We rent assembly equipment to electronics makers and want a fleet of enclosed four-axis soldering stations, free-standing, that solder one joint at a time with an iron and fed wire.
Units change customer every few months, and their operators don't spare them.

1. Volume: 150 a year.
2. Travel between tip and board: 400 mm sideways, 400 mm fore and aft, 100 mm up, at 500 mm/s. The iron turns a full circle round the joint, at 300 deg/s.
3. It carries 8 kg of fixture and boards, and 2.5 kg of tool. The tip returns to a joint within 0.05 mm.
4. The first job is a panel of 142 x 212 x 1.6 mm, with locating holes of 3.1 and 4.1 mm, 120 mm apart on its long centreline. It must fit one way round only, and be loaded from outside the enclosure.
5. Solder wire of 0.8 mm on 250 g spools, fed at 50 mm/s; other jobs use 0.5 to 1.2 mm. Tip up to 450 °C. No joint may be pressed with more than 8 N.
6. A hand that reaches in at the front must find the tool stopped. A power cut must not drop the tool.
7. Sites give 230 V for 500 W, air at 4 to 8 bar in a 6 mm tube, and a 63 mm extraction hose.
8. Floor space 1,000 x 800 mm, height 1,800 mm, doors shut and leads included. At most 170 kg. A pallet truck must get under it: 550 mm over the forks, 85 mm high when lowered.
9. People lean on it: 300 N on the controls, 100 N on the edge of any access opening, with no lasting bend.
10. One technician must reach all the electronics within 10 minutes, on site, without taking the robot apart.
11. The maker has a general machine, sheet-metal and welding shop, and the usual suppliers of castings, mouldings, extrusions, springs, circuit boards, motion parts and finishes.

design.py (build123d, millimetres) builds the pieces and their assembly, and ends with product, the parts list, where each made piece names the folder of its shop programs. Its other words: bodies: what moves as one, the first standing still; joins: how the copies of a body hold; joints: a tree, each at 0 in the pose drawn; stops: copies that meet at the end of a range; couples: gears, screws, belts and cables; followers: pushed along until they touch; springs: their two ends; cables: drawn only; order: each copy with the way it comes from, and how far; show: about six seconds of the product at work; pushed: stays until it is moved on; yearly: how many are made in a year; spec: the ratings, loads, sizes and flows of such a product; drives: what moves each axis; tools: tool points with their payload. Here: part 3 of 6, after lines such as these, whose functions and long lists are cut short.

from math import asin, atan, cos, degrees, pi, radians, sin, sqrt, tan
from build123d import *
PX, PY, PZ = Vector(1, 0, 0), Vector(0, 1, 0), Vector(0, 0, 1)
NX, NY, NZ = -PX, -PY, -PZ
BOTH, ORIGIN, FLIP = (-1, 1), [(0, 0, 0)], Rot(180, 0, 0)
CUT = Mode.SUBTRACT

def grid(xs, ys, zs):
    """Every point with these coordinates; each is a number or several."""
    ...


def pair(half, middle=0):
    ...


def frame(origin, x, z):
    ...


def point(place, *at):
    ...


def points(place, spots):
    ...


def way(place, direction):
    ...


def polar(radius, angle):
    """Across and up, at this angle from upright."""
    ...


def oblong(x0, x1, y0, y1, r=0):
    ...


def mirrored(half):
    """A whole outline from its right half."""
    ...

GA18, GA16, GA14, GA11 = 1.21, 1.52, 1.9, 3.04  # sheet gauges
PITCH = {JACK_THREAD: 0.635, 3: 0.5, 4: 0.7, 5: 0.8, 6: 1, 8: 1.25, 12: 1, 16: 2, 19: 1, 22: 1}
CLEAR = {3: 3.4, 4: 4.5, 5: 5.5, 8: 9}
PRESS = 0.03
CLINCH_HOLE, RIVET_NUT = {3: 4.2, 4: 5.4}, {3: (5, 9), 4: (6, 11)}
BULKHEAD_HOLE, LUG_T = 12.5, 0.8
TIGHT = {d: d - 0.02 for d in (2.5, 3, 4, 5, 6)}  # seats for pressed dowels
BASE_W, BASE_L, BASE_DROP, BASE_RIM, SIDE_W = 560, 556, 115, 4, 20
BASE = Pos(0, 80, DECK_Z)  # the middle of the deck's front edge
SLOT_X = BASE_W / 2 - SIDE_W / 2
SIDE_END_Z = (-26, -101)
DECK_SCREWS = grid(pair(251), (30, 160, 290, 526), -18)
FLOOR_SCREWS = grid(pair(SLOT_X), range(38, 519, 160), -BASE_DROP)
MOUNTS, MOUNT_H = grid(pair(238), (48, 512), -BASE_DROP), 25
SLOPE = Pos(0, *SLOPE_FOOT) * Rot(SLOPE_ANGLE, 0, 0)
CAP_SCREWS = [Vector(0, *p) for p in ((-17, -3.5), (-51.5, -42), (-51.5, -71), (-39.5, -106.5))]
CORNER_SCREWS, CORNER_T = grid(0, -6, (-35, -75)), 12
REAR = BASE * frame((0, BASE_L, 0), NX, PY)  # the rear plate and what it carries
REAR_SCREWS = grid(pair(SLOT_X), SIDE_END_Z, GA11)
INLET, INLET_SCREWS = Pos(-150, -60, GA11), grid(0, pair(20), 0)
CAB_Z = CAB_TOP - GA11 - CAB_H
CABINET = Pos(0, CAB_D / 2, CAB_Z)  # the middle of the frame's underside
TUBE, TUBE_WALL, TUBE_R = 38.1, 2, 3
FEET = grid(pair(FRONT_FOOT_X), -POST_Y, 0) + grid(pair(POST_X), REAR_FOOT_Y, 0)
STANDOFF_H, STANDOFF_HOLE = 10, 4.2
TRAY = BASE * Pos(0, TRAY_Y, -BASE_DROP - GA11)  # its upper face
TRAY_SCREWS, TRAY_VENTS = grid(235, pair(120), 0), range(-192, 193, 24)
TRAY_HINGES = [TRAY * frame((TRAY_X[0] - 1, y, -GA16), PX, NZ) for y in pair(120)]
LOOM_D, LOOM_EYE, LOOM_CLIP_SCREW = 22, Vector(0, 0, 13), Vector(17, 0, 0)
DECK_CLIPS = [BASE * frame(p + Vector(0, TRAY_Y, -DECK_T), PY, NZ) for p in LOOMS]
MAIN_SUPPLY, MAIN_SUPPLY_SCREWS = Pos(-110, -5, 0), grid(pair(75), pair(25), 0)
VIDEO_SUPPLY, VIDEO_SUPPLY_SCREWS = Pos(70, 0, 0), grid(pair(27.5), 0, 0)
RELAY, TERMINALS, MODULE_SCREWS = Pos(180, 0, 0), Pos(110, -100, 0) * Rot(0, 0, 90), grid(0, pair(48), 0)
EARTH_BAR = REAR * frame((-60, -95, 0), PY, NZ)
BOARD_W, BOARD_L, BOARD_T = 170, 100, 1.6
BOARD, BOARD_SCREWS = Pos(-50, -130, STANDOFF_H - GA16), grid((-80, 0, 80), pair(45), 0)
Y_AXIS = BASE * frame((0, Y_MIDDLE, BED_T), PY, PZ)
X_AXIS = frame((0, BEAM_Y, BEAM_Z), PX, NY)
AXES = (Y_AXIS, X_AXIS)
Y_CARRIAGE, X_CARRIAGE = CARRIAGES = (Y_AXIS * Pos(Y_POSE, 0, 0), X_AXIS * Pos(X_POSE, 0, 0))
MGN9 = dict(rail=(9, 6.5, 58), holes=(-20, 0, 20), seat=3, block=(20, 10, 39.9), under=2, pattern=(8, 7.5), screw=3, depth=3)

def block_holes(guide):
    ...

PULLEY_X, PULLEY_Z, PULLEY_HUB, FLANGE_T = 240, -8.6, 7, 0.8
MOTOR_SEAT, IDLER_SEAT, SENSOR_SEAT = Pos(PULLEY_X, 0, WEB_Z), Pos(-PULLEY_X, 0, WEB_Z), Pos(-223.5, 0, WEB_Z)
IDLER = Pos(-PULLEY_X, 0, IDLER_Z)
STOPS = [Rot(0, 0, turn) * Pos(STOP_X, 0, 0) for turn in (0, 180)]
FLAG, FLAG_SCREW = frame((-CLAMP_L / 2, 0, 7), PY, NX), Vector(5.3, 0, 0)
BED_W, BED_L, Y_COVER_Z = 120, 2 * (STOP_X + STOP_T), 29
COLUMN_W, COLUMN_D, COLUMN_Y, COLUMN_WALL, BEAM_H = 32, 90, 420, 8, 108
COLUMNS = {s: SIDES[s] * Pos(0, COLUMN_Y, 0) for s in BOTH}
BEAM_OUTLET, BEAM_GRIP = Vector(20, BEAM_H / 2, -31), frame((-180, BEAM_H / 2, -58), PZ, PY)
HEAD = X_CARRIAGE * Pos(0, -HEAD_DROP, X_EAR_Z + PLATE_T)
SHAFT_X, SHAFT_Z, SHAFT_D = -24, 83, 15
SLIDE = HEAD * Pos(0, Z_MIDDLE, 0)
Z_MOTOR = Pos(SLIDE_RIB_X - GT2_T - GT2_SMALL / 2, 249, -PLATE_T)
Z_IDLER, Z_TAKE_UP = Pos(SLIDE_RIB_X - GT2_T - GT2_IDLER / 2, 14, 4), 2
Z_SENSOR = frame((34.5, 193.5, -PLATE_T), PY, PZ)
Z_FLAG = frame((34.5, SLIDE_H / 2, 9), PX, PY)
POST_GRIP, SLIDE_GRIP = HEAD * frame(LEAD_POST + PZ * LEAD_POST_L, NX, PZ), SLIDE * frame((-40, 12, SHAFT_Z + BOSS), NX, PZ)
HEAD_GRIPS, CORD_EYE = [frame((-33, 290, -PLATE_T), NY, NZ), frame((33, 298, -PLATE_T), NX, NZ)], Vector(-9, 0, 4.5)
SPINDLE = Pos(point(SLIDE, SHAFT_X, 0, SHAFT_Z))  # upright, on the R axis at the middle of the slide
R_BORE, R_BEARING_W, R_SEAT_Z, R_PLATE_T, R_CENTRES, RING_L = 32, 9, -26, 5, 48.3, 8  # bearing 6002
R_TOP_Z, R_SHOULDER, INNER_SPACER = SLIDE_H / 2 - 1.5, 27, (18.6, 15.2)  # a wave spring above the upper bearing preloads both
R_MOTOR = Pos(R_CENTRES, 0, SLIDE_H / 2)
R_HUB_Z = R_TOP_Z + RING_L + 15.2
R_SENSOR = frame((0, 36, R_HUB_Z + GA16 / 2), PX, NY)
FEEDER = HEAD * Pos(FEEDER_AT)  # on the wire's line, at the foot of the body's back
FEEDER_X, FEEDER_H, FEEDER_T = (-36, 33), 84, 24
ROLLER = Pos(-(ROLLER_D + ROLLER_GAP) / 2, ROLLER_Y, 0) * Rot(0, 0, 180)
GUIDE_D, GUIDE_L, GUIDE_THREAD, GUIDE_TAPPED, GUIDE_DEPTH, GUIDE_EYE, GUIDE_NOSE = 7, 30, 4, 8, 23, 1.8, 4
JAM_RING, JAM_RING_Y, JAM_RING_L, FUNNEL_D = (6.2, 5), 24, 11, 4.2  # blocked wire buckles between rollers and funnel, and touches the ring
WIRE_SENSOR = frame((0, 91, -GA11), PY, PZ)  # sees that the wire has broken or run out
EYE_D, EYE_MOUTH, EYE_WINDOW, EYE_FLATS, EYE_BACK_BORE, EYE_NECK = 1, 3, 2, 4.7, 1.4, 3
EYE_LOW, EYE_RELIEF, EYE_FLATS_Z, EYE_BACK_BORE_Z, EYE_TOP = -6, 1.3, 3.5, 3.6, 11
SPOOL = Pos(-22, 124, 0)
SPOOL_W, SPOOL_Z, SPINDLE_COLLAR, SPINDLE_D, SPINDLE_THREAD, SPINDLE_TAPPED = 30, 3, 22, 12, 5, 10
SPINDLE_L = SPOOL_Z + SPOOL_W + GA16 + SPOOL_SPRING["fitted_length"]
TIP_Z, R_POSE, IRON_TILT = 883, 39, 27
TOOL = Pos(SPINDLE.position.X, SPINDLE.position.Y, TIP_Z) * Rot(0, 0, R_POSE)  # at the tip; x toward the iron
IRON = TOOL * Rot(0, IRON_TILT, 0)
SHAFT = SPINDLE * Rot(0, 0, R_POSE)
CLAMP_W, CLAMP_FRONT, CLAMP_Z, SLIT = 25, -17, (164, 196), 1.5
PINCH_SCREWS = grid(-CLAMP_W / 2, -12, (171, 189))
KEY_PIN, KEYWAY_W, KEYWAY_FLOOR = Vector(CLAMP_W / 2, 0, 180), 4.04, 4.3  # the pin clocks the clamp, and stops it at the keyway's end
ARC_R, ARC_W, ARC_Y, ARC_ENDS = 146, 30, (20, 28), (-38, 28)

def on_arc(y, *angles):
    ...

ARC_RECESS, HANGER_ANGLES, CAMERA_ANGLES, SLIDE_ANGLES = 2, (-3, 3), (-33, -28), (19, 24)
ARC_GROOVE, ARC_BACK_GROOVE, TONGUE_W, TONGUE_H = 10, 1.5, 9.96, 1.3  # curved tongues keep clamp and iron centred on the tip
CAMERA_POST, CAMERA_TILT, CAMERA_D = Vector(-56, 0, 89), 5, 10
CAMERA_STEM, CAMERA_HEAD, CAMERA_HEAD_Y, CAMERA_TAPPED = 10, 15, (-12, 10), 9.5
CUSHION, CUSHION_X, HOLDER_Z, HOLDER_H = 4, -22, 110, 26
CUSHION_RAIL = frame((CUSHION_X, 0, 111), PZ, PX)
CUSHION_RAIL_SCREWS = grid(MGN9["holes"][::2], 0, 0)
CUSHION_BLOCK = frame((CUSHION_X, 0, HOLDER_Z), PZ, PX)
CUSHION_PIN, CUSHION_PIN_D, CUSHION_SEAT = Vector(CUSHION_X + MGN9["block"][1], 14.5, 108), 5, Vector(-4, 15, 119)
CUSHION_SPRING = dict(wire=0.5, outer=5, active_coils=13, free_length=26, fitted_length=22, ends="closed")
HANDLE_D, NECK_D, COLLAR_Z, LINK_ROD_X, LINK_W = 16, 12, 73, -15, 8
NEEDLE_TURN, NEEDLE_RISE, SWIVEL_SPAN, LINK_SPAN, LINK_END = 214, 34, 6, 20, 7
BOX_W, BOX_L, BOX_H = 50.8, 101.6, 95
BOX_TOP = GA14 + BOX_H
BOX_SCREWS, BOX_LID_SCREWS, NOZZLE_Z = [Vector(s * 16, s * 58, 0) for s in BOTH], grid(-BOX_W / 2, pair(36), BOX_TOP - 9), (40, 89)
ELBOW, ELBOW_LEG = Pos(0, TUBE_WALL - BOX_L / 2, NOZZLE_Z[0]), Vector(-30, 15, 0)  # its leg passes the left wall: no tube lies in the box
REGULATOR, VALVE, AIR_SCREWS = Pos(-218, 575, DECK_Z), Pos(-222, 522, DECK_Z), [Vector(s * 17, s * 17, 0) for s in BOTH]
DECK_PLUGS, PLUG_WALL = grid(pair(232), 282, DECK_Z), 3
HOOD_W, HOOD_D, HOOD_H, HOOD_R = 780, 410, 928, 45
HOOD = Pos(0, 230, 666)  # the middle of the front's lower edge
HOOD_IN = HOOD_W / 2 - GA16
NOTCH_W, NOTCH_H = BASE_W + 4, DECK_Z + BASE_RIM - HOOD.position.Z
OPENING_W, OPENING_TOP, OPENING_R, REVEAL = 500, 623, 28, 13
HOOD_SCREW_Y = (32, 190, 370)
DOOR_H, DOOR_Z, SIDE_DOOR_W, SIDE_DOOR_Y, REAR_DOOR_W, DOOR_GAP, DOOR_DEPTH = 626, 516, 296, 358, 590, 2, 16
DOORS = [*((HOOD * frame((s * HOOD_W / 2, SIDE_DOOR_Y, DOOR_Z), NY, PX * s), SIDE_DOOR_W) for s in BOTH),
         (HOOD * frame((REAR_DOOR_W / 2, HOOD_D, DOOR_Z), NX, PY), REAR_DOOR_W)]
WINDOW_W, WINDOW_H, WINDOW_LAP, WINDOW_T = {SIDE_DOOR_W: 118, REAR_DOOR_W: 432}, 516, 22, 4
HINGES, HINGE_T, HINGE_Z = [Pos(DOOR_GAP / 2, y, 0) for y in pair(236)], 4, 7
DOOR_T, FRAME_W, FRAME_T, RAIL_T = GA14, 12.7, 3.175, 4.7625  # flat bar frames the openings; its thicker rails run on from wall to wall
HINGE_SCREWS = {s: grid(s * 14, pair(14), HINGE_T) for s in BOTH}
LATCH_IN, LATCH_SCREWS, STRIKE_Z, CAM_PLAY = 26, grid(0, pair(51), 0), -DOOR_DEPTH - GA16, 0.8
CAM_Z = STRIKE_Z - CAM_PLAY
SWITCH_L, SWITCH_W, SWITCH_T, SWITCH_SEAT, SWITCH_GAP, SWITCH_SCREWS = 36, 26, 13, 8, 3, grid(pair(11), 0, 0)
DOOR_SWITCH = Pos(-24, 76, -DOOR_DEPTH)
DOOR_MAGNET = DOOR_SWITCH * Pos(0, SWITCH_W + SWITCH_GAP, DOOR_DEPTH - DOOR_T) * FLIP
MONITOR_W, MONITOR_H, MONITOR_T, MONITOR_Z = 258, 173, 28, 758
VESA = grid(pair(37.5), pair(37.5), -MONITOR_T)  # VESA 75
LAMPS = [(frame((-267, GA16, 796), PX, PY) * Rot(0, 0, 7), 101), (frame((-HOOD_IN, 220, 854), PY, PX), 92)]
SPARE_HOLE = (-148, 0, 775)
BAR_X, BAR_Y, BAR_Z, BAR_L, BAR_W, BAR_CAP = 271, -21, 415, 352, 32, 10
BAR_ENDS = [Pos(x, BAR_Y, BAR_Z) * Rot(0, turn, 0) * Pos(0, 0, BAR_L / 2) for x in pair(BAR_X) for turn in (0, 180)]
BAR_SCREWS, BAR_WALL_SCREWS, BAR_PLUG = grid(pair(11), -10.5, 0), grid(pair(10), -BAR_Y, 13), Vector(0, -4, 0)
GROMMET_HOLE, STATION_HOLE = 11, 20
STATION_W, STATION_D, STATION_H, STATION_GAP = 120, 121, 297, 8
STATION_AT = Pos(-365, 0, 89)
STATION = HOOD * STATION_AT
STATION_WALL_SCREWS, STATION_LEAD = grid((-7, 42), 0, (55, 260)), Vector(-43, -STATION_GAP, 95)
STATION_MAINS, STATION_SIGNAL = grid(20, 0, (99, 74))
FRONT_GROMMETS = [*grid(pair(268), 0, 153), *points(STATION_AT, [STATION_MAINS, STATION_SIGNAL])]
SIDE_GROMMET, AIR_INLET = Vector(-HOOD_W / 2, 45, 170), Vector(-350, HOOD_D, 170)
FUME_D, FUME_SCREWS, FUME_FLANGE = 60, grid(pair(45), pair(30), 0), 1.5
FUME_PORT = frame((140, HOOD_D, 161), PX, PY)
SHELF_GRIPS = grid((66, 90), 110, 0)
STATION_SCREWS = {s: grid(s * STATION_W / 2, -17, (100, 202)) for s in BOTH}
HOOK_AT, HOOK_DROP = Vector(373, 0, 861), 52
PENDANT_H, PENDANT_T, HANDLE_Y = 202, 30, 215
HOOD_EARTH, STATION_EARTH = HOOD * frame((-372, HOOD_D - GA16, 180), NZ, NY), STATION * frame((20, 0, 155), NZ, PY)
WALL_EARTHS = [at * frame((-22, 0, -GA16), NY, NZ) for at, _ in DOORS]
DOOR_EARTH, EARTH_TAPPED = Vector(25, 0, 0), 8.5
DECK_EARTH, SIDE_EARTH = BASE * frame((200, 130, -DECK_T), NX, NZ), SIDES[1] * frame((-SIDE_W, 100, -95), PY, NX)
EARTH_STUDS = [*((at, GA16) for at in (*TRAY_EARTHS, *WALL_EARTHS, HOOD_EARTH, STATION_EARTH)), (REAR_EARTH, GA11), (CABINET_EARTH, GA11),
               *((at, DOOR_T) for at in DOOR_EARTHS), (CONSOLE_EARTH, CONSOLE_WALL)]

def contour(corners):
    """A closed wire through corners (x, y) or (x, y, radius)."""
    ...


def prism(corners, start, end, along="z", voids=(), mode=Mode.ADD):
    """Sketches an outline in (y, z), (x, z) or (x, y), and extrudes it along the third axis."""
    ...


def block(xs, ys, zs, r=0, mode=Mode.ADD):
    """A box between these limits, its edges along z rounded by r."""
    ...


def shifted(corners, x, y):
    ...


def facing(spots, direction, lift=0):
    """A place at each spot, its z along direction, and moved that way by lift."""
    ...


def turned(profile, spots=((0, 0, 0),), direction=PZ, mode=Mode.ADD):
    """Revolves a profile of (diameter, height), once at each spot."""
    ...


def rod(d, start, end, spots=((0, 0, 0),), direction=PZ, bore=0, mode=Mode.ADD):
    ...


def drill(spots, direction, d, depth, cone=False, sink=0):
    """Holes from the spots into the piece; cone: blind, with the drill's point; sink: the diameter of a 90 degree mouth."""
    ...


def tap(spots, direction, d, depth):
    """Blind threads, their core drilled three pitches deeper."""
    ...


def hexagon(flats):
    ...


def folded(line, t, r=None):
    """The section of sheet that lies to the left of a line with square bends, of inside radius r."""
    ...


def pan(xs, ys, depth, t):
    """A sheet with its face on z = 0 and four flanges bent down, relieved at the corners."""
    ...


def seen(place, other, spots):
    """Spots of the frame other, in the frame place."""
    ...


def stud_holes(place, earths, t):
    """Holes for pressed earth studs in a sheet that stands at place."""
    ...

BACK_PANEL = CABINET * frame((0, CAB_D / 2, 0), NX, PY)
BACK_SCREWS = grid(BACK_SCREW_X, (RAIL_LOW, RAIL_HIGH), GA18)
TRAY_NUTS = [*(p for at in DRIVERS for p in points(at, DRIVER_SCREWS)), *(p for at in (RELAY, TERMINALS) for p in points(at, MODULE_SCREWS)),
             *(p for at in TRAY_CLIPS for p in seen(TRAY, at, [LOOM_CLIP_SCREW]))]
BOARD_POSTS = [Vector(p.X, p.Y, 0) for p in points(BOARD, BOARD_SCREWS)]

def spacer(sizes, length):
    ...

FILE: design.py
def shoulder_screw(length):
    with BuildPart() as screw:
        turned([(0, -5), (3, -5), (3, 0), (4, 0), (4, length), (7, length), (7, length + 3), (0, length + 3)])
        prism(hexagon(2), length + 1, length + 3, mode=CUT)
    return screw.part


def make_lever_pivot():
    return shoulder_screw(6)


def make_dog_pivot():
    return shoulder_screw(5)


GUIDE_PROFILE = [(3, GUIDE_L), (GUIDE_D - 0.4, GUIDE_L - GUIDE_NOSE), (GUIDE_D - 0.4, 9), (GUIDE_D + PRESS, 8), (GUIDE_D + PRESS, 0)]


def make_wire_guide():
    with BuildPart() as guide:
        turned([(GUIDE_EYE, GUIDE_L), *GUIDE_PROFILE, (GUIDE_EYE, 0)])
        drill([(0, 0, 0)], PZ, GUIDE_THREAD - PITCH[GUIDE_THREAD], GUIDE_DEPTH, cone=True)
        drill([(0, 0, 0)], PZ, GUIDE_THREAD, GUIDE_TAPPED)
    return guide.part


EYE_STUD = [(EYE_NECK, EYE_LOW), (GUIDE_THREAD, EYE_LOW + 0.5), (GUIDE_THREAD, -EYE_RELIEF)]


def make_inlet_eye():
    """Screws into the wire guide; the sensor's fork holds it by its flats, with the window on the beam"""
    with BuildPart() as eye:
        turned([(0, EYE_LOW), *EYE_STUD, (EYE_NECK, -EYE_RELIEF), (EYE_NECK, 0), (GUIDE_D, 0), (GUIDE_D, EYE_TOP), (0, EYE_TOP)])
        for s in BOTH:
            block(sorted((s * EYE_FLATS / 2, s * GUIDE_D)), pair(GUIDE_D), (EYE_FLATS_Z, EYE_TOP), mode=CUT)
        drill([(0, 0, EYE_TOP)], NZ, EYE_D, EYE_TOP, sink=EYE_MOUTH)
        drill([(0, 0, EYE_LOW)], PZ, EYE_BACK_BORE, EYE_BACK_BORE_Z - EYE_LOW, cone=True)
        rod(EYE_WINDOW, *pair(GUIDE_D), [(0, 0, WIRE_SENSOR.position.Y - FEEDER_H)], PX, mode=CUT)
    return eye.part


OUTLET_NOSE = [(JAM_RING[1] - 0.3, GUIDE_L), (JAM_RING[1] + 0.06, GUIDE_L - 0.5), (JAM_RING[1] + 0.06, JAM_RING_Y), (JAM_RING[0], JAM_RING_Y), (JAM_RING[0], 10), (9, 10)]
OUTLET_SEAT = [(GUIDE_D - 0.6, 0), (GUIDE_D + 0.06, 0.6), (GUIDE_D + 0.06, 8), (9, 8)]
OUTLET_DEPTH = 17


def make_outlet_guide():
    """Leads the wire by a funnel into the tube, and insulates the jam ring"""
    with BuildPart() as guide:
        turned([(0, GUIDE_L), *OUTLET_NOSE, *reversed(OUTLET_SEAT), (0, 0)])
        drill([(0, 0, GUIDE_L)], NZ, GUIDE_EYE, GUIDE_L, sink=FUNNEL_D)
        drill(ORIGIN, PZ, GUIDE_THREAD - PITCH[GUIDE_THREAD], OUTLET_DEPTH, cone=True)
        drill(ORIGIN, PZ, GUIDE_THREAD, GUIDE_TAPPED)
    return guide.part


def make_jam_ring():
    return spacer(JAM_RING, JAM_RING_L)


def make_tube_fitting():
    with BuildPart() as fitting:
        turned([(1.2, -2), (3.2, -6), (GUIDE_THREAD, -6), (GUIDE_THREAD, 0), (6.5, 0), (6.5, 20), (4.5, 24), (1.2, 24)])
    return fitting.part


SPINDLE_PROFILE = [(SPINDLE_D - 1, SPINDLE_L), (SPINDLE_D, SPINDLE_L - 0.5), (SPINDLE_D, SPOOL_Z), (SPINDLE_COLLAR, SPOOL_Z), (SPINDLE_COLLAR, 0)]


def make_spool_spindle():
    with BuildPart() as spindle:
        turned([(0, SPINDLE_L), *SPINDLE_PROFILE, (0, 0)])
        tap([(0, 0, 0)], PZ, SPINDLE_THREAD, SPINDLE_TAPPED)
        tap([(0, 0, SPINDLE_L)], NZ, SPINDLE_THREAD, SPINDLE_TAPPED)
    return spindle.part


def knurled_screw(d, length):
    with BuildPart() as screw:
        turned([(0, -length), (d, -length), (d, 0), (4 * d, 0, 0.5), (4 * d, 0.8 * d, 0.5), (0, 0.8 * d)])
    return screw.part


def make_spool_screw():
    return knurled_screw(SPINDLE_THREAD, 8)


def make_spool():
    with BuildPart() as spool:
        turned([(13.4, 0), (55, 0), (55, 2), (43.2, 2), (43.2, SPOOL_W - 2), (55, SPOOL_W - 2), (55, SPOOL_W), (SPINDLE_D + 0.3, SPOOL_W), (SPINDLE_D + 0.3, 0.6)])
    return spool.part


def make_spool_washer():
    with BuildPart() as washer:
        rod(SPINDLE_COLLAR, 0, GA16, bore=SPINDLE_D + 0.4)
    return washer.part


# ---------------------------------------------------------------- tool
def arc_band(width, ys, angles, centre=Pos(), mode=Mode.ADD):
    """A curved strip on the arc's radius, between two angles from upright."""
    section = Plane.YZ.location * Face(contour(oblong(*sorted(ys), *pair(width / 2, ARC_R))))
    add(Solid.revolve(centre * Rot(0, angles[0], 0) * section, angles[1] - angles[0], Axis.Y), mode=mode)


def make_shaft_clamp():
    (low, high), back = CLAMP_Z, ARC_Y[1]
    with BuildPart() as clamp:
        prism([(CLAMP_FRONT, low), (back, low), (back, ARC_R - 9), (back + 8, ARC_R - 9), (back + 8, high), (CLAMP_FRONT, high)], *pair(CLAMP_W / 2), "x")
        drill([(0, 0, high)], NZ, SHAFT_D, high - low, sink=SHAFT_D + 1)
        block(pair(SLIT / 2), (CLAMP_FRONT, 0), CLAMP_Z, mode=CUT)
        drill(PINCH_SCREWS, PX, 4, CLAMP_W)
        drill(PINCH_SCREWS, PX, CLEAR[4], CLAMP_W / 2)
        drill(PINCH_SCREWS, PX, 7.5, 4)
        drill([KEY_PIN], NX, TIGHT[4], CLAMP_W / 2, sink=4.6)
        arc_band(TONGUE_W, (back - TONGUE_H, back), pair(4.6))
        drill(on_arc(back + 8, *HANGER_ANGLES), NY, 5, 8 + TONGUE_H)
    return clamp.part


def make_arc_plate():
    (front, back), (first, last) = ARC_Y, ARC_ENDS
    with BuildPart() as plate:
        with BuildSketch(Plane.XZ.offset(-front)):
            Circle(ARC_R + ARC_W / 2)
            Circle(ARC_R - ARC_W / 2, mode=CUT)
            Polygon((0, 0), polar(2 * ARC_R, last), polar(2 * ARC_R, first), align=None, mode=Mode.INTERSECT)
        extrude(amount=front - back)
        fillet(plate.edges().filter_by(Axis.Y), 2)
        for width, depth in ((CLEAR[5], back - front), (ARC_GROOVE, ARC_RECESS)):
            with BuildSketch(Plane.XZ.offset(-front)):
                SlotArc(Edge.make_three_point_arc(*(polar(ARC_R, a) for a in (first + 4, 0, last - 3.5 * (width < ARC_GROOVE)))), width)
            extrude(amount=-depth, mode=CUT)
        with BuildSketch(Plane.XZ.offset(-back)):
            SlotArc(Edge.make_three_point_arc(*(polar(ARC_R, a) for a in (-20, 0, last))), ARC_GROOVE)
        extrude(amount=ARC_BACK_GROOVE, mode=CUT)
    return plate.part


def make_camera_arm():
    back = ARC_Y[1]
    with BuildPart() as arm:
        prism([(*polar(157, -36), 2), (*polar(97, -39), 4), (*polar(97, -25), 4), (*polar(157, -25), 2)], back, back + 8, "y")
        drill(on_arc(back, *CAMERA_ANGLES), PY, 5, 8)
        drill([CAMERA_POST + PY * back], PY, CLEAR[4], 8)
    return arm.part


CAMERA_POST_PROFILE = [(CAMERA_STEM - 0.6, ARC_Y[1]), (CAMERA_STEM, ARC_Y[1] - 0.3), (CAMERA_STEM, CAMERA_HEAD_Y[1]),
                       (CAMERA_HEAD - 1, CAMERA_HEAD_Y[1]), (CAMERA_HEAD, CAMERA_HEAD_Y[1] - 0.5), (CAMERA_HEAD, CAMERA_HEAD_Y[0])]


def make_camera_post():
    with BuildPart() as post:
        turned([(0, ARC_Y[1]), *CAMERA_POST_PROFILE, (0, CAMERA_HEAD_Y[0])])
        rod(CAMERA_D + 0.1, *pair(CAMERA_HEAD), direction=PY, mode=CUT)
        drill([(0, 0, CAMERA_HEAD_Y[0])], PZ, 4, -CAMERA_HEAD_Y[0])
        tap([(0, 0, ARC_Y[1])], NZ, 4, CAMERA_TAPPED)
    return post.part


def make_camera():
    with BuildPart() as camera:
        turned([(0, -53), (7, -53), (7, -55), (CAMERA_D, -55), (CAMERA_D, 48), (12, 48), (12, 62), (9.5, 63), (9.5, 73), (0, 73)])
    return camera.part


def make_thumb_screw():
    with BuildPart() as screw:
        turned([(0, 0), (4, 0), (4, 9), (8, 9), (8, 12), (16, 12, 0.5), (16, 16, 0.5), (0, 16)])
    return screw.part


def make_cushion_base():
    back, seat, pin = ARC_Y[0], CUSHION_SEAT + PZ * CUSHION_SPRING["fitted_length"], CUSHION_PIN_D / 2
    with BuildPart() as base:
        block((CUSHION_X - 5, CUSHION_X), (-8, back), (82, 152))
        block((CUSHION_X, 1), (8.6, back), (seat.Z - 2, 152))
        arc_band(TONGUE_W, (back, back + TONGUE_H), (17.5, IRON_TILT), Rot(0, -IRON_TILT, 0))
        tap(seen(IRON, TOOL, on_arc(back + TONGUE_H, *SLIDE_ANGLES)), NY, 5, 8.2)
        drill(points(CUSHION_RAIL, CUSHION_RAIL_SCREWS), NX, 3, 5)
        prism(oblong(*pair(pin + 0.2, CUSHION_PIN.Y), CUSHION_PIN.Z - pin, CUSHION_PIN.Z + CUSHION + pin, pin + 0.2), CUSHION_X - 5, CUSHION_X, "x", mode=CUT)
        drill([seat], NZ, 5.5, 2)
    return base.part


HOLDER_SCREWS = [p + PX * 3.5 for p in points(CUSHION_BLOCK, block_holes(MGN9))]


def make_iron_holder():
    low, high = pair(HOLDER_H / 2, HOLDER_Z)
    with BuildPart() as holder:
        block((CUSHION_PIN.X, 12), (-13, 19), (low, high), 2)
        drill([(0, 0, high)], NZ, HANDLE_D, HOLDER_H, sink=HANDLE_D + 1)
        drill(HOLDER_SCREWS, NX, CLEAR[3], 4)
        drill(HOLDER_SCREWS, PX, 6.2, 22)
        drill([(12, 0, HOLDER_Z)], NX, 4, 6)
        drill([CUSHION_PIN], PX, TIGHT[CUSHION_PIN_D], 12 - CUSHION_PIN.X)
        drill([CUSHION_SEAT], PZ, 5.5, high - CUSHION_SEAT.Z)
    return holder.part


def make_iron():
    handle, neck = HANDLE_D - 0.06, NECK_D - 0.06
    with BuildPart() as iron:
        turned([(0, 21), (8, 21), (9, 23), (9, 47), (11.5, 48), (11.5, 60), (10, 60), (10, 63), (neck, 63), (neck, 84), (handle, 87),
                (handle, 166), (12, 170), (12, 175), (0, 175)])
    return iron.part


def make_iron_tip():
    with BuildPart() as tip:
        turned([(0, 0), (1.6, 0), (7.5, 11), (7.5, 21), (0, 21)])
    return tip.part


def make_needle_collar():
    with BuildPart() as collar:
        prism([(-22, -5, 2), (-3, -10, 8), (11, -10, 6), (11, 10, 6), (-3, 10, 8), (-22, 5, 2)], -3.5, 3.5)
        drill([(0, 0, 3.5)], NZ, NECK_D, 7)
        drill([(LINK_ROD_X, 0, 3.5)], NZ, 4.1, 7)
        drill([(11, 0, 0)], NX, 3, 7)
        drill([(-22, 0, 0)], PX, 3, 7)
    return collar.part


def cross_clamp(span, first, second):
    """Holds two rods of 4 square to each other, each by a screw from its end."""
    half = LINK_W / 2
    with BuildPart() as clamp:
        block((-LINK_END, span + LINK_END), pair(half), pair(half), 1)
        rod(4.1, -half, half, direction=first, mode=CUT)
        rod(4.1, -half, half, [(span, 0, 0)], second, mode=CUT)
        drill([(-LINK_END, 0, 0)], PX, 3, LINK_END)
        drill([(span + LINK_END, 0, 0)], NX, 3, LINK_END)
    return clamp.part


def make_swivel_clamp():
    return cross_clamp(SWIVEL_SPAN, PZ, PY)


def make_needle_link():
    return cross_clamp(LINK_SPAN, PY, PZ)


def make_needle():
    with BuildPart() as needle:
        turned([(1, 7), (1.7, 7), (1.7, 22), (4, 26), (4, 46), (6.5, 46), (6.5, 56), (4.5, 58), (4.5, 66), (1, 66)])
    return needle.part


# ---------------------------------------------------------------- tip cleaner and air
def make_cleaner_box():
    with BuildPart() as box:
        prism(oblong(*pair(BOX_W / 2), *pair(BOX_L / 2), TUBE_R), GA14, BOX_TOP,
              voids=[oblong(*pair(BOX_W / 2 - TUBE_WALL), *pair(BOX_L / 2 - TUBE_WALL), TUBE_R - TUBE_WALL)])
        drill([(0, -BOX_L / 2, NOZZLE_Z[0])], PY, 8, TUBE_WALL)
        drill([(0, -BOX_L / 2, NOZZLE_Z[1])], PY, 9, TUBE_WALL)
        drill([point(ELBOW, -BOX_W / 2, ELBOW_LEG.Y, 0)], PX, 11, TUBE_WALL)
        drill(BOX_LID_SCREWS, PX, RIVET_NUT[3][0], TUBE_WALL, sink=RIVET_NUT[3][0] + 1)
    return box.part


def make_cleaner_foot():
    with BuildPart() as foot:
        block(pair(BOX_W / 2 + 3), pair(65), (0, GA14), 3)
        drill(BOX_SCREWS, PZ, CLEAR[3], GA14)
    return foot.part


def make_cleaner_lid():
    half, play = BOX_W / 2 + GA18, 0.8
    with BuildPart() as lid:
        prism(folded([(half + play, -14), (half + play, 2 * GA18), (-half, 2 * GA18), (-half, -14)], GA18), *pair(BOX_L / 2), "y")
        block(pair(13), (-44, 25), (GA18, 2 * GA18), 13, CUT)
        drill([p + NZ * BOX_TOP for p in BOX_LID_SCREWS], NX, CLEAR[3], GA18)
    return lid.part


def make_cleaner_lid_screw():
    return knurled_screw(3, 10)


def make_steel_wool():
    with BuildPart() as wool:  # lifts out past the elbow, with the solder that it has caught
        block(pair(BOX_W / 2 - 2.5), (-25, BOX_L / 2 - 2.5), (0, 30), 8)
    return wool.part


def make_hose_elbow():
    with BuildPart() as elbow:
        prism(oblong(*pair(7), *pair(7), 2), 0, ELBOW_LEG.Y + 7, "y")
        rod(10.5, 0, -ELBOW_LEG.X, [ELBOW_LEG], PX)
        drill(ORIGIN, PY, 8, 11)
        drill(ORIGIN, PY, 4.5, ELBOW_LEG.Y + 3)
        drill([ELBOW_LEG], PX, 4, -ELBOW_LEG.X)
        drill([ELBOW_LEG], PX, 6, 14)
    return elbow.part


def make_air_pipe():
    """Half a turn of metal tube, from the union's socket to the nozzle's."""
    radius = (NOZZLE_Z[1] - NOZZLE_Z[0]) / 2
    middle = Vector(0, -12, radius)
    with BuildPart() as pipe:
        with BuildSketch(Plane.XZ.offset(12)):
            Circle(3)
        revolve(axis=Axis(middle, NX), revolution_arc=180)
        with BuildSketch(Plane.XZ.offset(12)):
            Circle(2)
        revolve(axis=Axis(middle, NX), revolution_arc=180, mode=CUT)
        rod(6, 5, 12, grid(0, 0, (0, 2 * radius)), NY, bore=4)
        rod(8, 5, 8, ORIGIN, NY, bore=4)  # the collar that the union holds
    return pipe.part


def make_pipe_union():
    """Turns on the pipe, so that it can be screwed in with the nozzle in its hole"""
    with BuildPart() as union:
        turned([(0, -12), (7, -12), (8, -10), (8, 0), (0, 0)])
        prism(hexagon(12), 0, 12)
        drill([(0, 0, 12)], NZ, 4, 24)
        drill([(0, 0, 12)], NZ, 6, 7)
        rod(8, 5, 8, mode=CUT)  # shuts in the pipe's collar
    return union.part


def make_pipe_nozzle():
    with BuildPart() as nozzle:
        turned([(2, -10), (4, -10), (8, 0.5), (10, 0.5), (10, 12), (6, 12), (6, 5), (4, 5)])
    return nozzle.part


def air_foot():
    block(pair(21), pair(21), (0, 3), 3)
    drill(AIR_SCREWS, PZ, CLEAR[3], 3)


def make_regulator():
    with BuildPart() as regulator:
        air_foot()
        turned([(0, 3), (24, 3), (24, 24), (27, 24), (27, 52), (22, 54), (26, 58), (26, 78, 3), (0, 78)])
        rod(10, 0, 16, [(0, 0, 40)], PX)
    return regulator.part


def make_air_inlet():
    with BuildPart() as union:
        turned([(6, -18), (10, -18), (10, -14), (12, -14), (12, 0), (11, 0), (11, 10), (6, 10)])
        prism(hexagon(15), 0, 4)
        drill([(0, 0, 0)], PZ, 6, 4)
    return union.part


def make_gauge():
    with BuildPart() as gauge:
        turned([(0, 0), (22, 0), (26, 3), (26, 10), (22, 10), (22, 9), (0, 9)])
    return gauge.part


def make_air_valve():
    with BuildPart() as valve:
        air_foot()
        block(pair(10), pair(12), (3, 22), 1)
        block(pair(9), pair(9), (22, 44), 2)
        rod(10, -19, 19, [(0, 0, 13)], PY)
    return valve.part


# ---------------------------------------------------------------- hood
def lamp_screws(k):
    place, half = LAMPS[k]
    return points(place, grid(pair(half), 0, -GA16))


WALL_SCREWS = [p for at in BAR_ENDS for p in points(at, BAR_WALL_SCREWS)] + points(STATION_AT, STATION_WALL_SCREWS) + [HOOK_AT]


def make_hood_shell():
    with BuildPart() as shell:
        prism(folded([(HOOD_D, HOOD_H), (0, HOOD_H), (0, 0)], GA16, HOOD_R - GA16), *pair(HOOD_IN), "x")
        prism(mirrored([(NOTCH_W / 2, 0), (NOTCH_W / 2, NOTCH_H + 0.5), (OPENING_W / 2, NOTCH_H + 0.5), (OPENING_W / 2, OPENING_TOP, OPENING_R)]), 0, GA16, "y", mode=CUT)
        prism(oblong(*pair(MONITOR_W / 2 + 0.5), *pair(MONITOR_H / 2 + 0.5, MONITOR_Z), 1), 0, GA16, "y", mode=CUT)
        drill(WALL_SCREWS + lamp_screws(0) + [SPARE_HOLE], PY, CLEAR[4], GA16)
        drill(FRONT_GROMMETS, PY, GROMMET_HOLE, GA16)
        drill(seen(HOOD, STATION_EARTH, [PX * 13]), PY, 44, GA16)  # lays the station bracket's earth stud bare
    return shell.part


def hinge_holes(k):
    """The holes in a wall for the fixed leaves of a door's hinges, and for its earth strap."""
    door = DOORS[k][0]
    stud_holes(HOOD, [WALL_EARTHS[k]], GA16)
    drill([p for at in HINGES for p in seen(HOOD, door * at, HINGE_SCREWS[-1])], way(door, NZ), CLEAR[4], HINGE_T + GA16)


def hood_side(s):
    prism([(0, 0), (HOOD_D, 0), (HOOD_D, HOOD_H), (0, HOOD_H, HOOD_R)], s * HOOD_IN, s * HOOD_W / 2, "x",
          [oblong(SIDE_DOOR_Y - SIDE_DOOR_W, SIDE_DOOR_Y, *pair(DOOR_H / 2, DOOR_Z), GA16)])
    hinge_holes(s > 0)


def make_left_hood_side():
    with BuildPart() as side:
        hood_side(-1)
        drill(lamp_screws(1), PX, CLEAR[4], GA16)
        drill([SIDE_GROMMET], PX, GROMMET_HOLE, GA16)
    return side.part


def make_right_hood_side():
    with BuildPart() as side:
        hood_side(1)
    return side.part


def make_hood_back():
    with BuildPart() as back:
        prism(mirrored([(NOTCH_W / 2, NOTCH_H), (NOTCH_W / 2, 0), (HOOD_IN, 0), (HOOD_IN, HOOD_H - GA16)]), HOOD_D - GA16, HOOD_D, "y",
              [oblong(*pair(REAR_DOOR_W / 2), *pair(DOOR_H / 2, DOOR_Z), GA16)])
        hinge_holes(2)
        drill([AIR_INLET], NY, BULKHEAD_HOLE, GA16)
        stud_holes(HOOD, [HOOD_EARTH], GA16)
        drill([FUME_PORT.position], NY, FUME_D, GA16)
        drill(points(FUME_PORT, FUME_SCREWS), NY, CLINCH_HOLE[4], GA16)
    return back.part


def make_fume_spigot():
    with BuildPart() as spigot:  # takes an extractor's hose of 63
        block(pair(53), pair(37), (0, FUME_FLANGE), 6)
        turned([(0, 0), (62.5, 0), (62.5, 32), (64, 34), (62.5, 36), (62, 40), (0, 40)])
        drill(ORIGIN, PZ, FUME_D, 40)
        drill(FUME_SCREWS, PZ, CLEAR[4], FUME_FLANGE)
    return spigot.part


def make_hood_nut():
    with BuildPart() as nut:
        turned([(0, 0), (11.8, 0), (11.8, 1), (7.5, 1.8), (0, 1.8)])
        prism(hexagon(8), 0, 5)
        drill(ORIGIN, PZ, 5, 5)
    return nut.part


def make_hood_shelf():
    """Carries the hood on the base's side profile; its origin lies over the slot."""
    edge, (near, far) = HOOD_IN - SLOT_X, pair(COLUMN_D / 2 + 10, COLUMNS[1].position.Y - HOOD.position.Y)
    with BuildPart() as shelf:
        prism([(-8, GA16), (edge, GA16), (edge, HOOD_D - GA16), (-8, HOOD_D - GA16), (-8, far), (48, far, 3), (48, near, 3), (-8, near)], 0, GA11)
        drill(grid(0, HOOD_SCREW_Y, 0), PZ, 6.2, GA11)
        drill(SHELF_GRIPS, PZ, 3, GA11)
    return shelf.part


def make_opening_trim():
    x, top, foot = OPENING_W / 2 + GA16, OPENING_TOP + GA16, NOTCH_H + 0.5
    with BuildPart() as trim:
        prism(folded([(x, foot), (x, top), (-x, top), (-x, foot)], GA16, OPENING_R), 0, REVEAL, "y")
    return trim.part


def frame_bar(ends, t=FRAME_T):
    with BuildPart() as bar:
        block(ends, pair(t / 2), (-GA16 - FRAME_W, -GA16))
    return bar.part


def make_door_post():
    return frame_bar(pair(DOOR_H / 2))


def make_side_door_rail():
    return frame_bar((SIDE_DOOR_Y + GA16 - HOOD_D, SIDE_DOOR_Y - GA16 - 1), RAIL_T)  # butts on the hood's back, with a fitting gap at the rolled front


def make_rear_door_rail():
    return frame_bar(pair(HOOD_IN - FRAME_W, REAR_DOOR_W / 2), RAIL_T)


def make_opening_rail():
    return frame_bar(pair(HOOD_IN), RAIL_T)


def make_opening_post():
    return frame_bar((NOTCH_H + 0.5, OPENING_TOP + GA16))


def make_door_strike():
    at = DOOR_SWITCH.position
    top = at.Y + SWITCH_W / 2
    with BuildPart() as strike:
        prism(folded([(-13, STRIKE_Z), (FRAME_T + GA16, STRIKE_Z), (FRAME_T + GA16, -GA16)], GA16), -44, top, "y")
        block((at.X - SWITCH_L / 2, -12), (at.Y - SWITCH_W / 2, top), (STRIKE_Z, at.Z))
        drill(points(DOOR_SWITCH, SWITCH_SCREWS), NZ, CLINCH_HOLE[4], GA16)
    return strike.part


def make_door_magnet():
    with BuildPart() as magnet:
        block(pair(SWITCH_L / 2), pair(SWITCH_W / 2), (0, SWITCH_T), 2)
        drill(SWITCH_SCREWS, PZ, CLEAR[4], SWITCH_T)
    return magnet.part


def make_door_switch():
    with BuildPart() as switch:
        add(make_door_magnet())
        rod(8.5, SWITCH_SEAT, SWITCH_T, SWITCH_SCREWS, mode=CUT)
    return switch.part


def window_studs(width):
    x, y = (WINDOW_W[width] + WINDOW_LAP) / 2, (WINDOW_H + WINDOW_LAP) / 2
    across = (0,) if width == SIDE_DOOR_W else (-170, 0, 170)
    return grid(pair(x, width / 2), (-215, 0, 215), 0) + grid([width / 2 + a for a in across], pair(y), 0)


def door(width):
    latch, t = Pos(width - LATCH_IN, 0, 0), DOOR_T
    with BuildPart() as leaf:
        pan((DOOR_GAP, width - DOOR_GAP), pair(DOOR_H / 2 - DOOR_GAP), DOOR_DEPTH, t)
        block(pair(WINDOW_W[width] / 2, width / 2), pair(WINDOW_H / 2), (-t, 0), 18, CUT)
        block(pair(11, width - LATCH_IN), pair(45), (-t, 0), 2, CUT)
        drill(points(latch, LATCH_SCREWS), NZ, CLEAR[3], t)
        drill([p for at in HINGES for p in points(at, HINGE_SCREWS[1])], NZ, CLEAR[4], HINGE_T + t)
        drill(window_studs(width), NZ, 3, t)
        drill([DOOR_EARTH], NZ, 4, t)
        drill(points(Pos(width, 0, 0) * DOOR_MAGNET, SWITCH_SCREWS), PZ, 4, t)
    return leaf.part


def make_side_door():
    return door(SIDE_DOOR_W)


def make_rear_door():
    return door(REAR_DOOR_W)


def window(width):
    with BuildPart() as pane:
        block(pair(WINDOW_W[width] / 2 + WINDOW_LAP, width / 2), pair(WINDOW_H / 2 + WINDOW_LAP), (-WINDOW_T, 0), 20)
        drill(window_studs(width), NZ, 4.5, WINDOW_T)  # room for the pane to swell
    return pane.part


def make_side_window():
    return window(SIDE_DOOR_W)


def make_rear_window():
    return window(REAR_DOOR_W)


def hinge_leaf(s, knuckles):
    block(sorted((s * 6, s * 21)), pair(25), (0, HINGE_T))
    for ys in knuckles:
        block(sorted((0, s * 6.5)), ys, (0.3, HINGE_T))
        rod(10, *ys, [(0, 0, HINGE_Z)], PY)
    drill(HINGE_SCREWS[s], NZ, CLEAR[4], HINGE_T, sink=8.96)


def make_fixed_leaf():
    with BuildPart() as leaf:
        hinge_leaf(-1, [(-25, -12.6), (12.6, 25)])
        rod(4, -13, 13, [(0, 0, HINGE_Z)], PY)
    return leaf.part


def make_door_leaf():
    with BuildPart() as leaf:
        hinge_leaf(1, [pair(12.5)])
        rod(4.1, -13, 13, [(0, 0, HINGE_Z)], PY, mode=CUT)
    return leaf.part


def make_latch_case():
    with BuildPart() as case:
        block(pair(14), pair(57), (0, 5), 5)
        rod(10.1, 0, 5, mode=CUT)
        drill(LATCH_SCREWS, PZ, 3, 4.4)
    return case.part


def make_latch_housing():
    with BuildPart() as housing:
        block(pair(10.8), pair(44.8), (-14, 0), 2)
        rod(10.1, -14, 0, mode=CUT)
    return housing.part


def make_latch_lever():
    end = CAM_Z - GA14 + 0.1
    with BuildPart() as lever:
        block(pair(8), pair(49), (5.1, 7.5), 4)
        rod(10, CAM_Z, 5.1)
        rod(13, CAM_Z, -14.1)
        block(pair(2.5), pair(2.5), (end, CAM_Z))
        drill([(0, 0, end)], PZ, 3, 8)
    return lever.part


def make_latch_cam():
    with BuildPart() as cam:
        block((-8, LATCH_IN - 1), pair(8), (-GA14, 0), 5)
        block(pair(2.6), pair(2.6), (-GA14, 0), mode=CUT)
    return cam.part


SCREEN, SCREEN_ROOM = (pair(109), (-65, 70)), 1.2


def make_monitor():
    with BuildPart() as monitor:
        block(pair(MONITOR_W / 2), pair(MONITOR_H / 2), (-MONITOR_T, 0.5), 2)
        block(*((a - SCREEN_ROOM, b + SCREEN_ROOM) for a, b in SCREEN), (-3, 0.5), mode=CUT)
        for x in range(25, 106, 20):
            block(pair(5, x), (-79, -75), (0.5, 1.3), 1)
        drill(VESA, PZ, 4, 8)
    return monitor.part


def pane(xs, ys, zs):
    with BuildPart() as glass:
        block(xs, ys, zs)
    return glass.part


def make_monitor_screen():
    return pane(*SCREEN, (-3, -1))


def make_curtain_lens():
    return pane((BAR_W / 2 - 2, BAR_W / 2), pair(8), pair(BAR_L / 2 - BAR_CAP))


def make_station_display():
    return pane(*STATION_DISPLAY, (-1, 0))


def make_pendant_screen():
    return pane(*PENDANT_SCREEN, (-1, 0))


def make_monitor_bracket():
    y, back = MONITOR_H / 2 + 6, -MONITOR_T - GA16
    with BuildPart() as bracket:
        prism(folded([(-y - 20, -2 * GA16), (-y, -2 * GA16), (-y, back), (y, back), (y, -2 * GA16), (y + 20, -2 * GA16)], GA16), -50, 50, "x")
        drill(VESA, NZ, CLEAR[4], GA16)
    return bracket.part


LAMP_HOLES = [grid(pair(half), 0, 0) for _, half in LAMPS]


def lamp(holes):
    with BuildPart() as bar:
        prism(mirrored([(12, 0), (12, 16, 7)]), *pair(holes[1].X + 9), "x")
        drill(holes, PZ, 4, 8)
    return bar.part


def make_front_lamp():
    return lamp(LAMP_HOLES[0])


def make_side_lamp():
    return lamp(LAMP_HOLES[1])


def grommet(hole, wall):
    with BuildPart() as ring:
        turned([(hole - 4.8, -wall - 2), (hole, -wall - 2), (hole + 1.5, -wall), (hole, -wall), (hole, 0), (hole + 6, 0), (hole + 5, 3, 1.5), (hole - 4.8, 3)])
    return ring.part


def make_grommet():
    return grommet(GROMMET_HOLE, GA16)


def make_station_grommet():
    return grommet(STATION_HOLE, GA16)


def make_curtain_bar():
    half, length = BAR_W / 2, pair(BAR_L / 2 - BAR_CAP)
    with BuildPart() as bar:
        block(pair(half), pair(half), length, 4)
        block((half - 2, half), pair(8), length, mode=CUT)
        for at in grid(pair(9), pair(half), 0):
            prism(shifted([(-2, 0), (0, -0.4), (2, 0), (0, 0.4)], at.X, at.Y), *length, mode=CUT)
    return bar.part


def curtain_cap():
    block(pair(BAR_W / 2 + 0.3), pair(BAR_W / 2 + 0.3), (-BAR_CAP, 0), 4)
    drill(BAR_SCREWS, NZ, 3, 7)


def make_curtain_top_cap():
    with BuildPart() as cap:
        curtain_cap()
    return cap.part


def make_curtain_plug_cap():
    with BuildPart() as cap:
        curtain_cap()
        turned([(0, 0), (11, 0), (11, 4), (14, 4), (14, 11), (12, 11), (13, 24), (8, 28), (7, 36), (0, 36)], [BAR_PLUG])
    return cap.part


def make_curtain_bracket():
    with BuildPart() as bracket:
        prism(folded([(-15, 0), (-BAR_Y, 0), (-BAR_Y, 37)], GA16), *pair(BAR_W / 2), "x")
        fillet(bracket.edges().filter_by(Axis.Y).group_by(Axis.Z)[-1], 3)
        drill(BAR_SCREWS, PZ, CLEAR[3], GA16)
        drill([BAR_PLUG], PZ, 14.6, GA16)
        drill([(0, -BAR_Y, 23)], NY, 6.5, GA16)
        for at in BAR_WALL_SCREWS:
            prism(oblong(*pair(CLEAR[4] / 2, at.X), at.Z - 4, at.Z + 9, CLEAR[4] / 2), at.Y - GA16, at.Y, "y", mode=CUT)
    return bracket.part

STATION_PANEL = (pair(STATION_W / 2 - 2), (2, STATION_H - 2))
STATION_DISPLAY = (pair(29), (211, 247))


def make_station_case():
    front = -STATION_GAP - STATION_D
    with BuildPart() as case:
        prism(oblong(*pair(STATION_W / 2), 0, STATION_H, 3), front, -STATION_GAP, "y")
        block(STATION_PANEL[0], (front, front + 2), STATION_PANEL[1], mode=CUT)
        rod(12, -6, 0, grid(pair(48), (front + 12, -22), 0))
        for s in BOTH:
            drill(STATION_SCREWS[s], NX * s, 3, 6)
            with Locations(*grid(s * STATION_W / 2, range(-92, -36, 5), 27)):
                Box(4, 2.5, 16, mode=CUT)
    return case.part


def make_station_panel():
    with BuildPart() as panel:
        block(*STATION_PANEL, (-2, 0.5))
        block(*STATION_DISPLAY, (-1, 0.5), mode=CUT)
    return panel.part


def make_station_key():
    with BuildPart() as key:
        turned([(0, 0), (13, 0), (13, 2, 1), (0, 2)])
    return key.part


def make_station_switch():
    with BuildPart() as switch:
        block(pair(8), pair(10.5), (0, 1.5), 1)
        prism([(-8, 1.5), (8, 1.5), (8, 5), (0, 3), (-8, 2.5)], -6, 6, "x")
    return switch.part


def make_station_bracket():
    half = STATION_W / 2 + GA16 + 0.05
    with BuildPart() as bracket:
        prism(folded([(half, -28), (half, 0), (-half, 0), (-half, -28)], GA16), 4, STATION_H - 2)
        drill(STATION_WALL_SCREWS, NY, CLEAR[4], GA16)
        stud_holes(STATION, [STATION_EARTH], GA16)
        drill([STATION_LEAD, STATION_MAINS + NY * STATION_GAP, STATION_SIGNAL + NY * STATION_GAP], PY, STATION_HOLE, STATION_GAP)
        for s in BOTH:
            drill(STATION_SCREWS[s], PX * s, CLEAR[3], 2)
    return bracket.part


def make_pendant_hook():
    low = -HOOK_DROP - GA16
    with BuildPart() as hook:
        prism(folded([(-28, low + 24), (-28, low), (0, low), (0, 12)], GA16), -15, 15, "x")
        fillet([e for e in hook.edges().filter_by(Axis.Y) if e.center().Z > low + 20], 11)
        drill([(0, 0, 0)], NY, CLEAR[4], GA16)
    return hook.part


PENDANT_SCREEN = (pair(33), (135, 186))
KEY_X, KEY_PITCH = (-22.5, -7.5, 7.5, 22.5), 12


def make_pendant():
    with BuildPart() as case:
        prism(mirrored([(40, 0, 10), (40, 88, 40), (56, 122, 30), (56, PENDANT_H - 4, 10), (20, PENDANT_H, 60)]), 0, PENDANT_T)
        fillet(case.edges().group_by(Axis.Z)[-1] + case.edges().group_by(Axis.Z)[0], 6)
        block(*PENDANT_SCREEN, (PENDANT_T - 2, PENDANT_T), mode=CUT)
        block(pair(32), (20, 128), (PENDANT_T - 1, PENDANT_T), 3, CUT)
    return case.part


def pendant_key(width):
    with BuildPart() as key:
        block(pair(width / 2), pair(4.7), (0, 2), 1.5)
    return key.part


def make_menu_key():
    return pendant_key(18)


def make_number_key():
    return pendant_key(12.5)


def make_jog_key():
    return pendant_key(12.5)


def make_function_key():
    return pendant_key(12.5)


def make_pendant_handle():
    with BuildPart() as handle:
        prism(folded([(32, PENDANT_H - 8), (32, HANDLE_Y + 7), (-32, HANDLE_Y + 7), (-32, PENDANT_H - 8)], 7, 4), 11, 19)
        add(make_pendant(), mode=CUT)
    return handle.part


# ---------------------------------------------------------------- standard parts
KEY = {3: 2.5, 4: 3, 5: 4, 8: 6}
CAP_HEAD = {3: 5.5, 4: 7, 5: 8.5, 8: 13}
NUT = {3: (5.5, 2.4), 4: (7, 3.2), 8: (13, 6.8), 12: (18, 6), 16: (24, 14.8)}
WASHER = {3: (7, 3.2, 0.5), 4: (9, 4.3, 0.8)}
LOCK_NUT_H, CLINCH_BODY = {3: 4, 4: 5, 8: 9.2}, {3: (6.3, 1.5), 4: (7.9, 2)}
BEARING = {624: (4, 6.9, 13, 5), 6002: (15, 20.4, 32, 9)}


def standard_part(name):
    kind, size = name.split()
    d, length = [*map(float, size.lstrip("M").split("x")), 0][:2]
    shank = [(0, -length), (0.8 * d, -length), (d, 0.1 * d - length)]
    with BuildPart() as part:
        if kind == "ISO4762":
            turned([*shank, (d, 0), (CAP_HEAD[d], 0), (CAP_HEAD[d], d), (0, d)])
            prism(hexagon(KEY[d]), d / 2, d, mode=CUT)
        elif kind == "ISO7380":
            turned([*shank, (d, 0), (1.9 * d, 0), (1.9 * d, 0.1 * d), (1.55 * d, 0.37 * d), (0.9 * d, 0.55 * d), (0, 0.55 * d)])
            prism(hexagon(0.8 * KEY[d]), 0.2 * d, d, mode=CUT)
        elif kind == "ISO10642":
            turned([*shank, (d, -0.62 * d), (2.24 * d, 0), (0, 0)])
            prism(hexagon(0.8 * KEY[d]), -0.4 * d, 0, mode=CUT)
        elif kind == "ISO4026":
            turned([*shank, (d, 0), (0, 0)])
            prism(hexagon(d / 2), -0.4 * d, 0, mode=CUT)
        elif kind in ("ISO4032", "ISO4035"):
            prism(hexagon(NUT[d][0]), 0, NUT[d][1])
            rod(d, 0, NUT[d][1], mode=CUT)
        elif kind == "ISO10511":
            (flats, low), high = NUT[d], LOCK_NUT_H[d]
            prism(hexagon(flats), 0, low)
            turned([(0, low), (0.94 * flats, low), (0.8 * flats, high), (0, high)])
            rod(d, 0, high, mode=CUT)
        elif kind == "CLINCH":
            rod(CLINCH_BODY[d][0], 0, CLINCH_BODY[d][1], bore=d)
            rod(CLINCH_HOLE[d], -0.9, 0, bore=d)
        elif kind == "ISO7089":
            rod(WASHER[d][0], 0, WASHER[d][2], bore=WASHER[d][1])
        elif kind == "STANDOFF":
            rod(STANDOFF_HOLE, 0, length, bore=d)
        elif kind == "FOOT":
            turned([(0, -length), (d - 1.6, -length), (d, 0), (0, 0)])
        else:
            rod(d, 0, length)
    return part.part


def rivet_nut(d):
    """Without the bulge that setting raises behind the wall"""
    body, length = RIVET_NUT[d]
    with BuildPart() as nut:
        turned([(d + 0.5, 0), (body + 1, 0), (body, -0.5), (body, -length), (d, -length), (d, -d), (d + 0.5, -d)])
    return nut.part


def make_panel_rivet_nut():
    return rivet_nut(4)


def make_lid_rivet_nut():
    return rivet_nut(3)


def bearing_ring(number, outer):
    bore, middle, outside, width = BEARING[number]
    with BuildPart() as ring:
        seat, race, step = (outside, middle + 0.06, -0.4) if outer else (bore, middle, 0.4)
        turned([(race, 0), (seat + step, 0), (seat, 0.2), (seat, width - 0.2), (seat + step, width), (race, width)])
    return ring.part


def make_r_inner_ring():
    return bearing_ring(6002, False)


def make_r_outer_ring():
    return bearing_ring(6002, True)


def make_pinch_inner_ring():
    return bearing_ring(624, False)


def make_pinch_outer_ring():
    return bearing_ring(624, True)


def seats(frames, spots, direction, lift=0):
    """Places for screws or nuts at the spots of each frame, their heads toward direction."""
    return [at * seat for at in (frames if isinstance(frames, (list, tuple)) else [frames]) for seat in facing(spots, direction, lift)]


def each(frames, places):
    return [at * (place if isinstance(place, Location) else Pos(place)) for at in frames for place in places]


CONSOLE_FACE = BASE * SLOPE
MOTORS, TENSIONERS, SENSORS, STOP_BARS = each(AXES, [MOTOR_SEAT]), each(AXES, [IDLER_SEAT]), each(AXES, [SENSOR_SEAT]), each(AXES, STOPS)
LARGE_MOTORS, SMALL_MOTORS = [*MOTORS, HEAD * Z_MOTOR], [SPINDLE * R_MOTOR, FEEDER * ROLLER * Pos(0, 0, -GA11)]
ALL_SENSORS = [*SENSORS, HEAD * Z_SENSOR, SPINDLE * R_SENSOR, FEEDER * WIRE_SENSOR]
PULLEYS, IDLERS = each(AXES, [Pos(PULLEY_X, 0, PULLEY_Z)]), [*each(AXES, [IDLER]), HEAD * Z_IDLER]
FLAGS = [*each(CARRIAGES, [FLAG]), SLIDE * Z_FLAG]
R_PULLEY, R_PINION = SHAFT * Pos(0, 0, R_HUB_Z) * FLIP, SPINDLE * Pos(R_CENTRES, 0, R_HUB_Z) * FLIP
R_BEARINGS = each([SPINDLE], grid(0, 0, (R_SEAT_Z, R_TOP_Z - R_BEARING_W)))
Y_ENDS = [Y_AXIS * Rot(0, 0, turn) * Pos(BED_L / 2, 0, 0) for turn in (0, 180)]
DOOR_HINGES = each([at for at, _ in DOORS], HINGES)
STRIKES = [at * Pos(width, 0, 0) for at, width in DOORS]
LATCHES = [at * Pos(width - LATCH_IN, 0, 0) for at, width in DOORS]
LAMP_PLACES = [HOOD * at for at, _ in LAMPS]
SPOOL_FACE = FEEDER * SPOOL * Pos(0, 0, SPOOL_Z + SPOOL_W)
RECESS_Y = ARC_Y[0] + ARC_RECESS
DOOR_SWITCHES, DOOR_MAGNETS = each(STRIKES, [DOOR_SWITCH]), each(STRIKES, [DOOR_MAGNET])
HOOD_STUDS = grid(pair(SLOT_X), HOOD_SCREW_Y, NOTCH_H)  # run down to the slot's floor, they lock their nuts and guide the hood
WINDOW_SEATS = [seat for at, width in DOORS for seat in seats(at, window_studs(width), NZ, DOOR_T + WINDOW_T)]
EARTHS = [*(at for at, _ in EARTH_STUDS), DECK_EARTH, SIDE_EARTH]
CAMERA_GRIP, IRON_GRIP = each([HEAD], HEAD_GRIPS)
MAINS_GRIP, HEATER_GRIP = (HOOD * Pos(-SLOT_X - p.X, p.Y, NOTCH_H + GA11) for p in SHELF_GRIPS)
CORD_GRIPS = [POST_GRIP, X_AXIS * BEAM_GRIP, MAINS_GRIP, HEATER_GRIP, SLIDE_GRIP]
# Cables in the hood lie in clips along its walls
DROP_X, CROSSING_Z, EAVES_Z, VIDEO_X, SIDE_DROP_Y, REAR_DROP_X = -300, 734, 864, 90, 34, -335
CABLE_CLIPS = each([HOOD], [
    *(frame(p, PX, PY) for p in grid(DROP_X, GA16, (260, 460, 695))), *(frame(p, PZ, PY) for p in [(-220, GA16, CROSSING_Z), *grid((-100, 100, 290), GA16, EAVES_Z)]),
    *(frame(p, PX, NZ) for p in grid(VIDEO_X, (100, 310), HOOD_H - GA16)),
    *(frame((s * HOOD_IN, SIDE_DROP_Y, z), PY, NX * s) for s, z in ((-1, 300), (1, 720))), frame((REAR_DROP_X, HOOD_D - GA16, 340), PX, NY)])

STANDARD = {
    "Foot nut": ("ISO4032 M16", seats(CABINET, FEET, PZ, 43 - CAB_Z)),
    "Back panel screw": ("ISO7380 M4x12", seats(BACK_PANEL, BACK_SCREWS, PZ)),
    "Mount nut": ("ISO10511 M8", seats(BASE, MOUNTS, PZ) + seats(BASE, MOUNTS, NZ, MOUNT_H + 2 * GA11)),
    "Deck screw": ("ISO4762 M5x12", seats(BASE, DECK_SCREWS, NZ)),
    "Corner screw": ("ISO4762 M5x20", seats(BASE, grid(pair(SLOT_X), -CORNER_T, SIDE_END_Z), NY)),
    "Cap screw": ("ISO7380 M3x8", [at for s in BOTH for at in seats(BASE, CAP_SCREWS, PX * s, BASE_W / 2)]),
    "Console screw": ("ISO7380 M4x10", [at for s in BOTH for at in seats(BASE, CORNER_SCREWS, PX * s, BASE_W / 2)]),
    "Rear plate screw": ("ISO7380 M5x12", seats(REAR, REAR_SCREWS, PZ)),
    "Inlet screw": ("ISO7380 M3x8", seats(REAR * INLET, INLET_SCREWS, PZ, 3)),
    "Deck plug nut": ("ISO4035 M12x1", seats(Pos(), DECK_PLUGS, NZ, PLUG_WALL)),
    "Bottom screw": ("ISO7380 M4x10", seats(BASE, FLOOR_SCREWS, NZ, GA11)),
    "Tray nut": ("CLINCH M4", seats(TRAY, TRAY_SCREWS, PZ, GA11)),
    "Cover hinge nut": ("CLINCH M4", seats(TRAY_HINGES, HINGE_SCREWS[-1], NZ, HINGE_T + GA16 + GA11)),
    "Cover hinge screw": ("ISO10642 M4x12", seats(TRAY_HINGES, HINGE_SCREWS[-1], PZ)),
    "Tray hinge nut": ("CLINCH M4", seats(TRAY_HINGES, HINGE_SCREWS[1], NZ, HINGE_T + GA16)),
    "Tray hinge screw": ("ISO10642 M4x8", seats(TRAY_HINGES, HINGE_SCREWS[1], PZ)),
    "Loom clip screw": ("ISO7380 M3x8", seats(DECK_CLIPS, [LOOM_CLIP_SCREW], PZ, 3)),
    "Module nut": ("CLINCH M3", seats(TRAY, TRAY_NUTS, NZ, GA16)),
    "Board standoff": ("STANDOFF M3x10", seats(TRAY, BOARD_POSTS, PZ, -GA16)),
    "Tray screw": ("ISO7380 M4x8", seats(TRAY, TRAY_SCREWS, NZ, GA16)),
    "Board screw": ("ISO7380 M3x8", seats(TRAY * BOARD, BOARD_SCREWS, PZ, BOARD_T)),
    "Module screw": ("ISO7380 M3x6", seats(TRAY, TRAY_NUTS, PZ, 3)),
    "Main supply washer": ("ISO7089 M4", seats(TRAY * MAIN_SUPPLY, MAIN_SUPPLY_SCREWS, NZ, GA16)),
    "Main supply screw": ("ISO4762 M4x5", seats(TRAY * MAIN_SUPPLY, MAIN_SUPPLY_SCREWS, NZ, GA16 + WASHER[4][2])),
    "Video supply screw": ("ISO7380 M3x5", seats(TRAY * VIDEO_SUPPLY, VIDEO_SUPPLY_SCREWS, NZ, GA16)),
    "Earth bar screw": ("ISO7380 M3x6", seats(EARTH_BAR, MODULE_SCREWS, PZ, 3)),
    "Earth stud": ("STUD M4x10", [at * Pos(0, 0, -t) for at, t in EARTH_STUDS]),
    "Earth nut": ("ISO10511 M4", seats(EARTHS[:-2], ORIGIN, PZ, LUG_T)),
    "Earth screw": ("ISO7380 M4x8", seats(EARTHS[-2:], ORIGIN, PZ, LUG_T)),
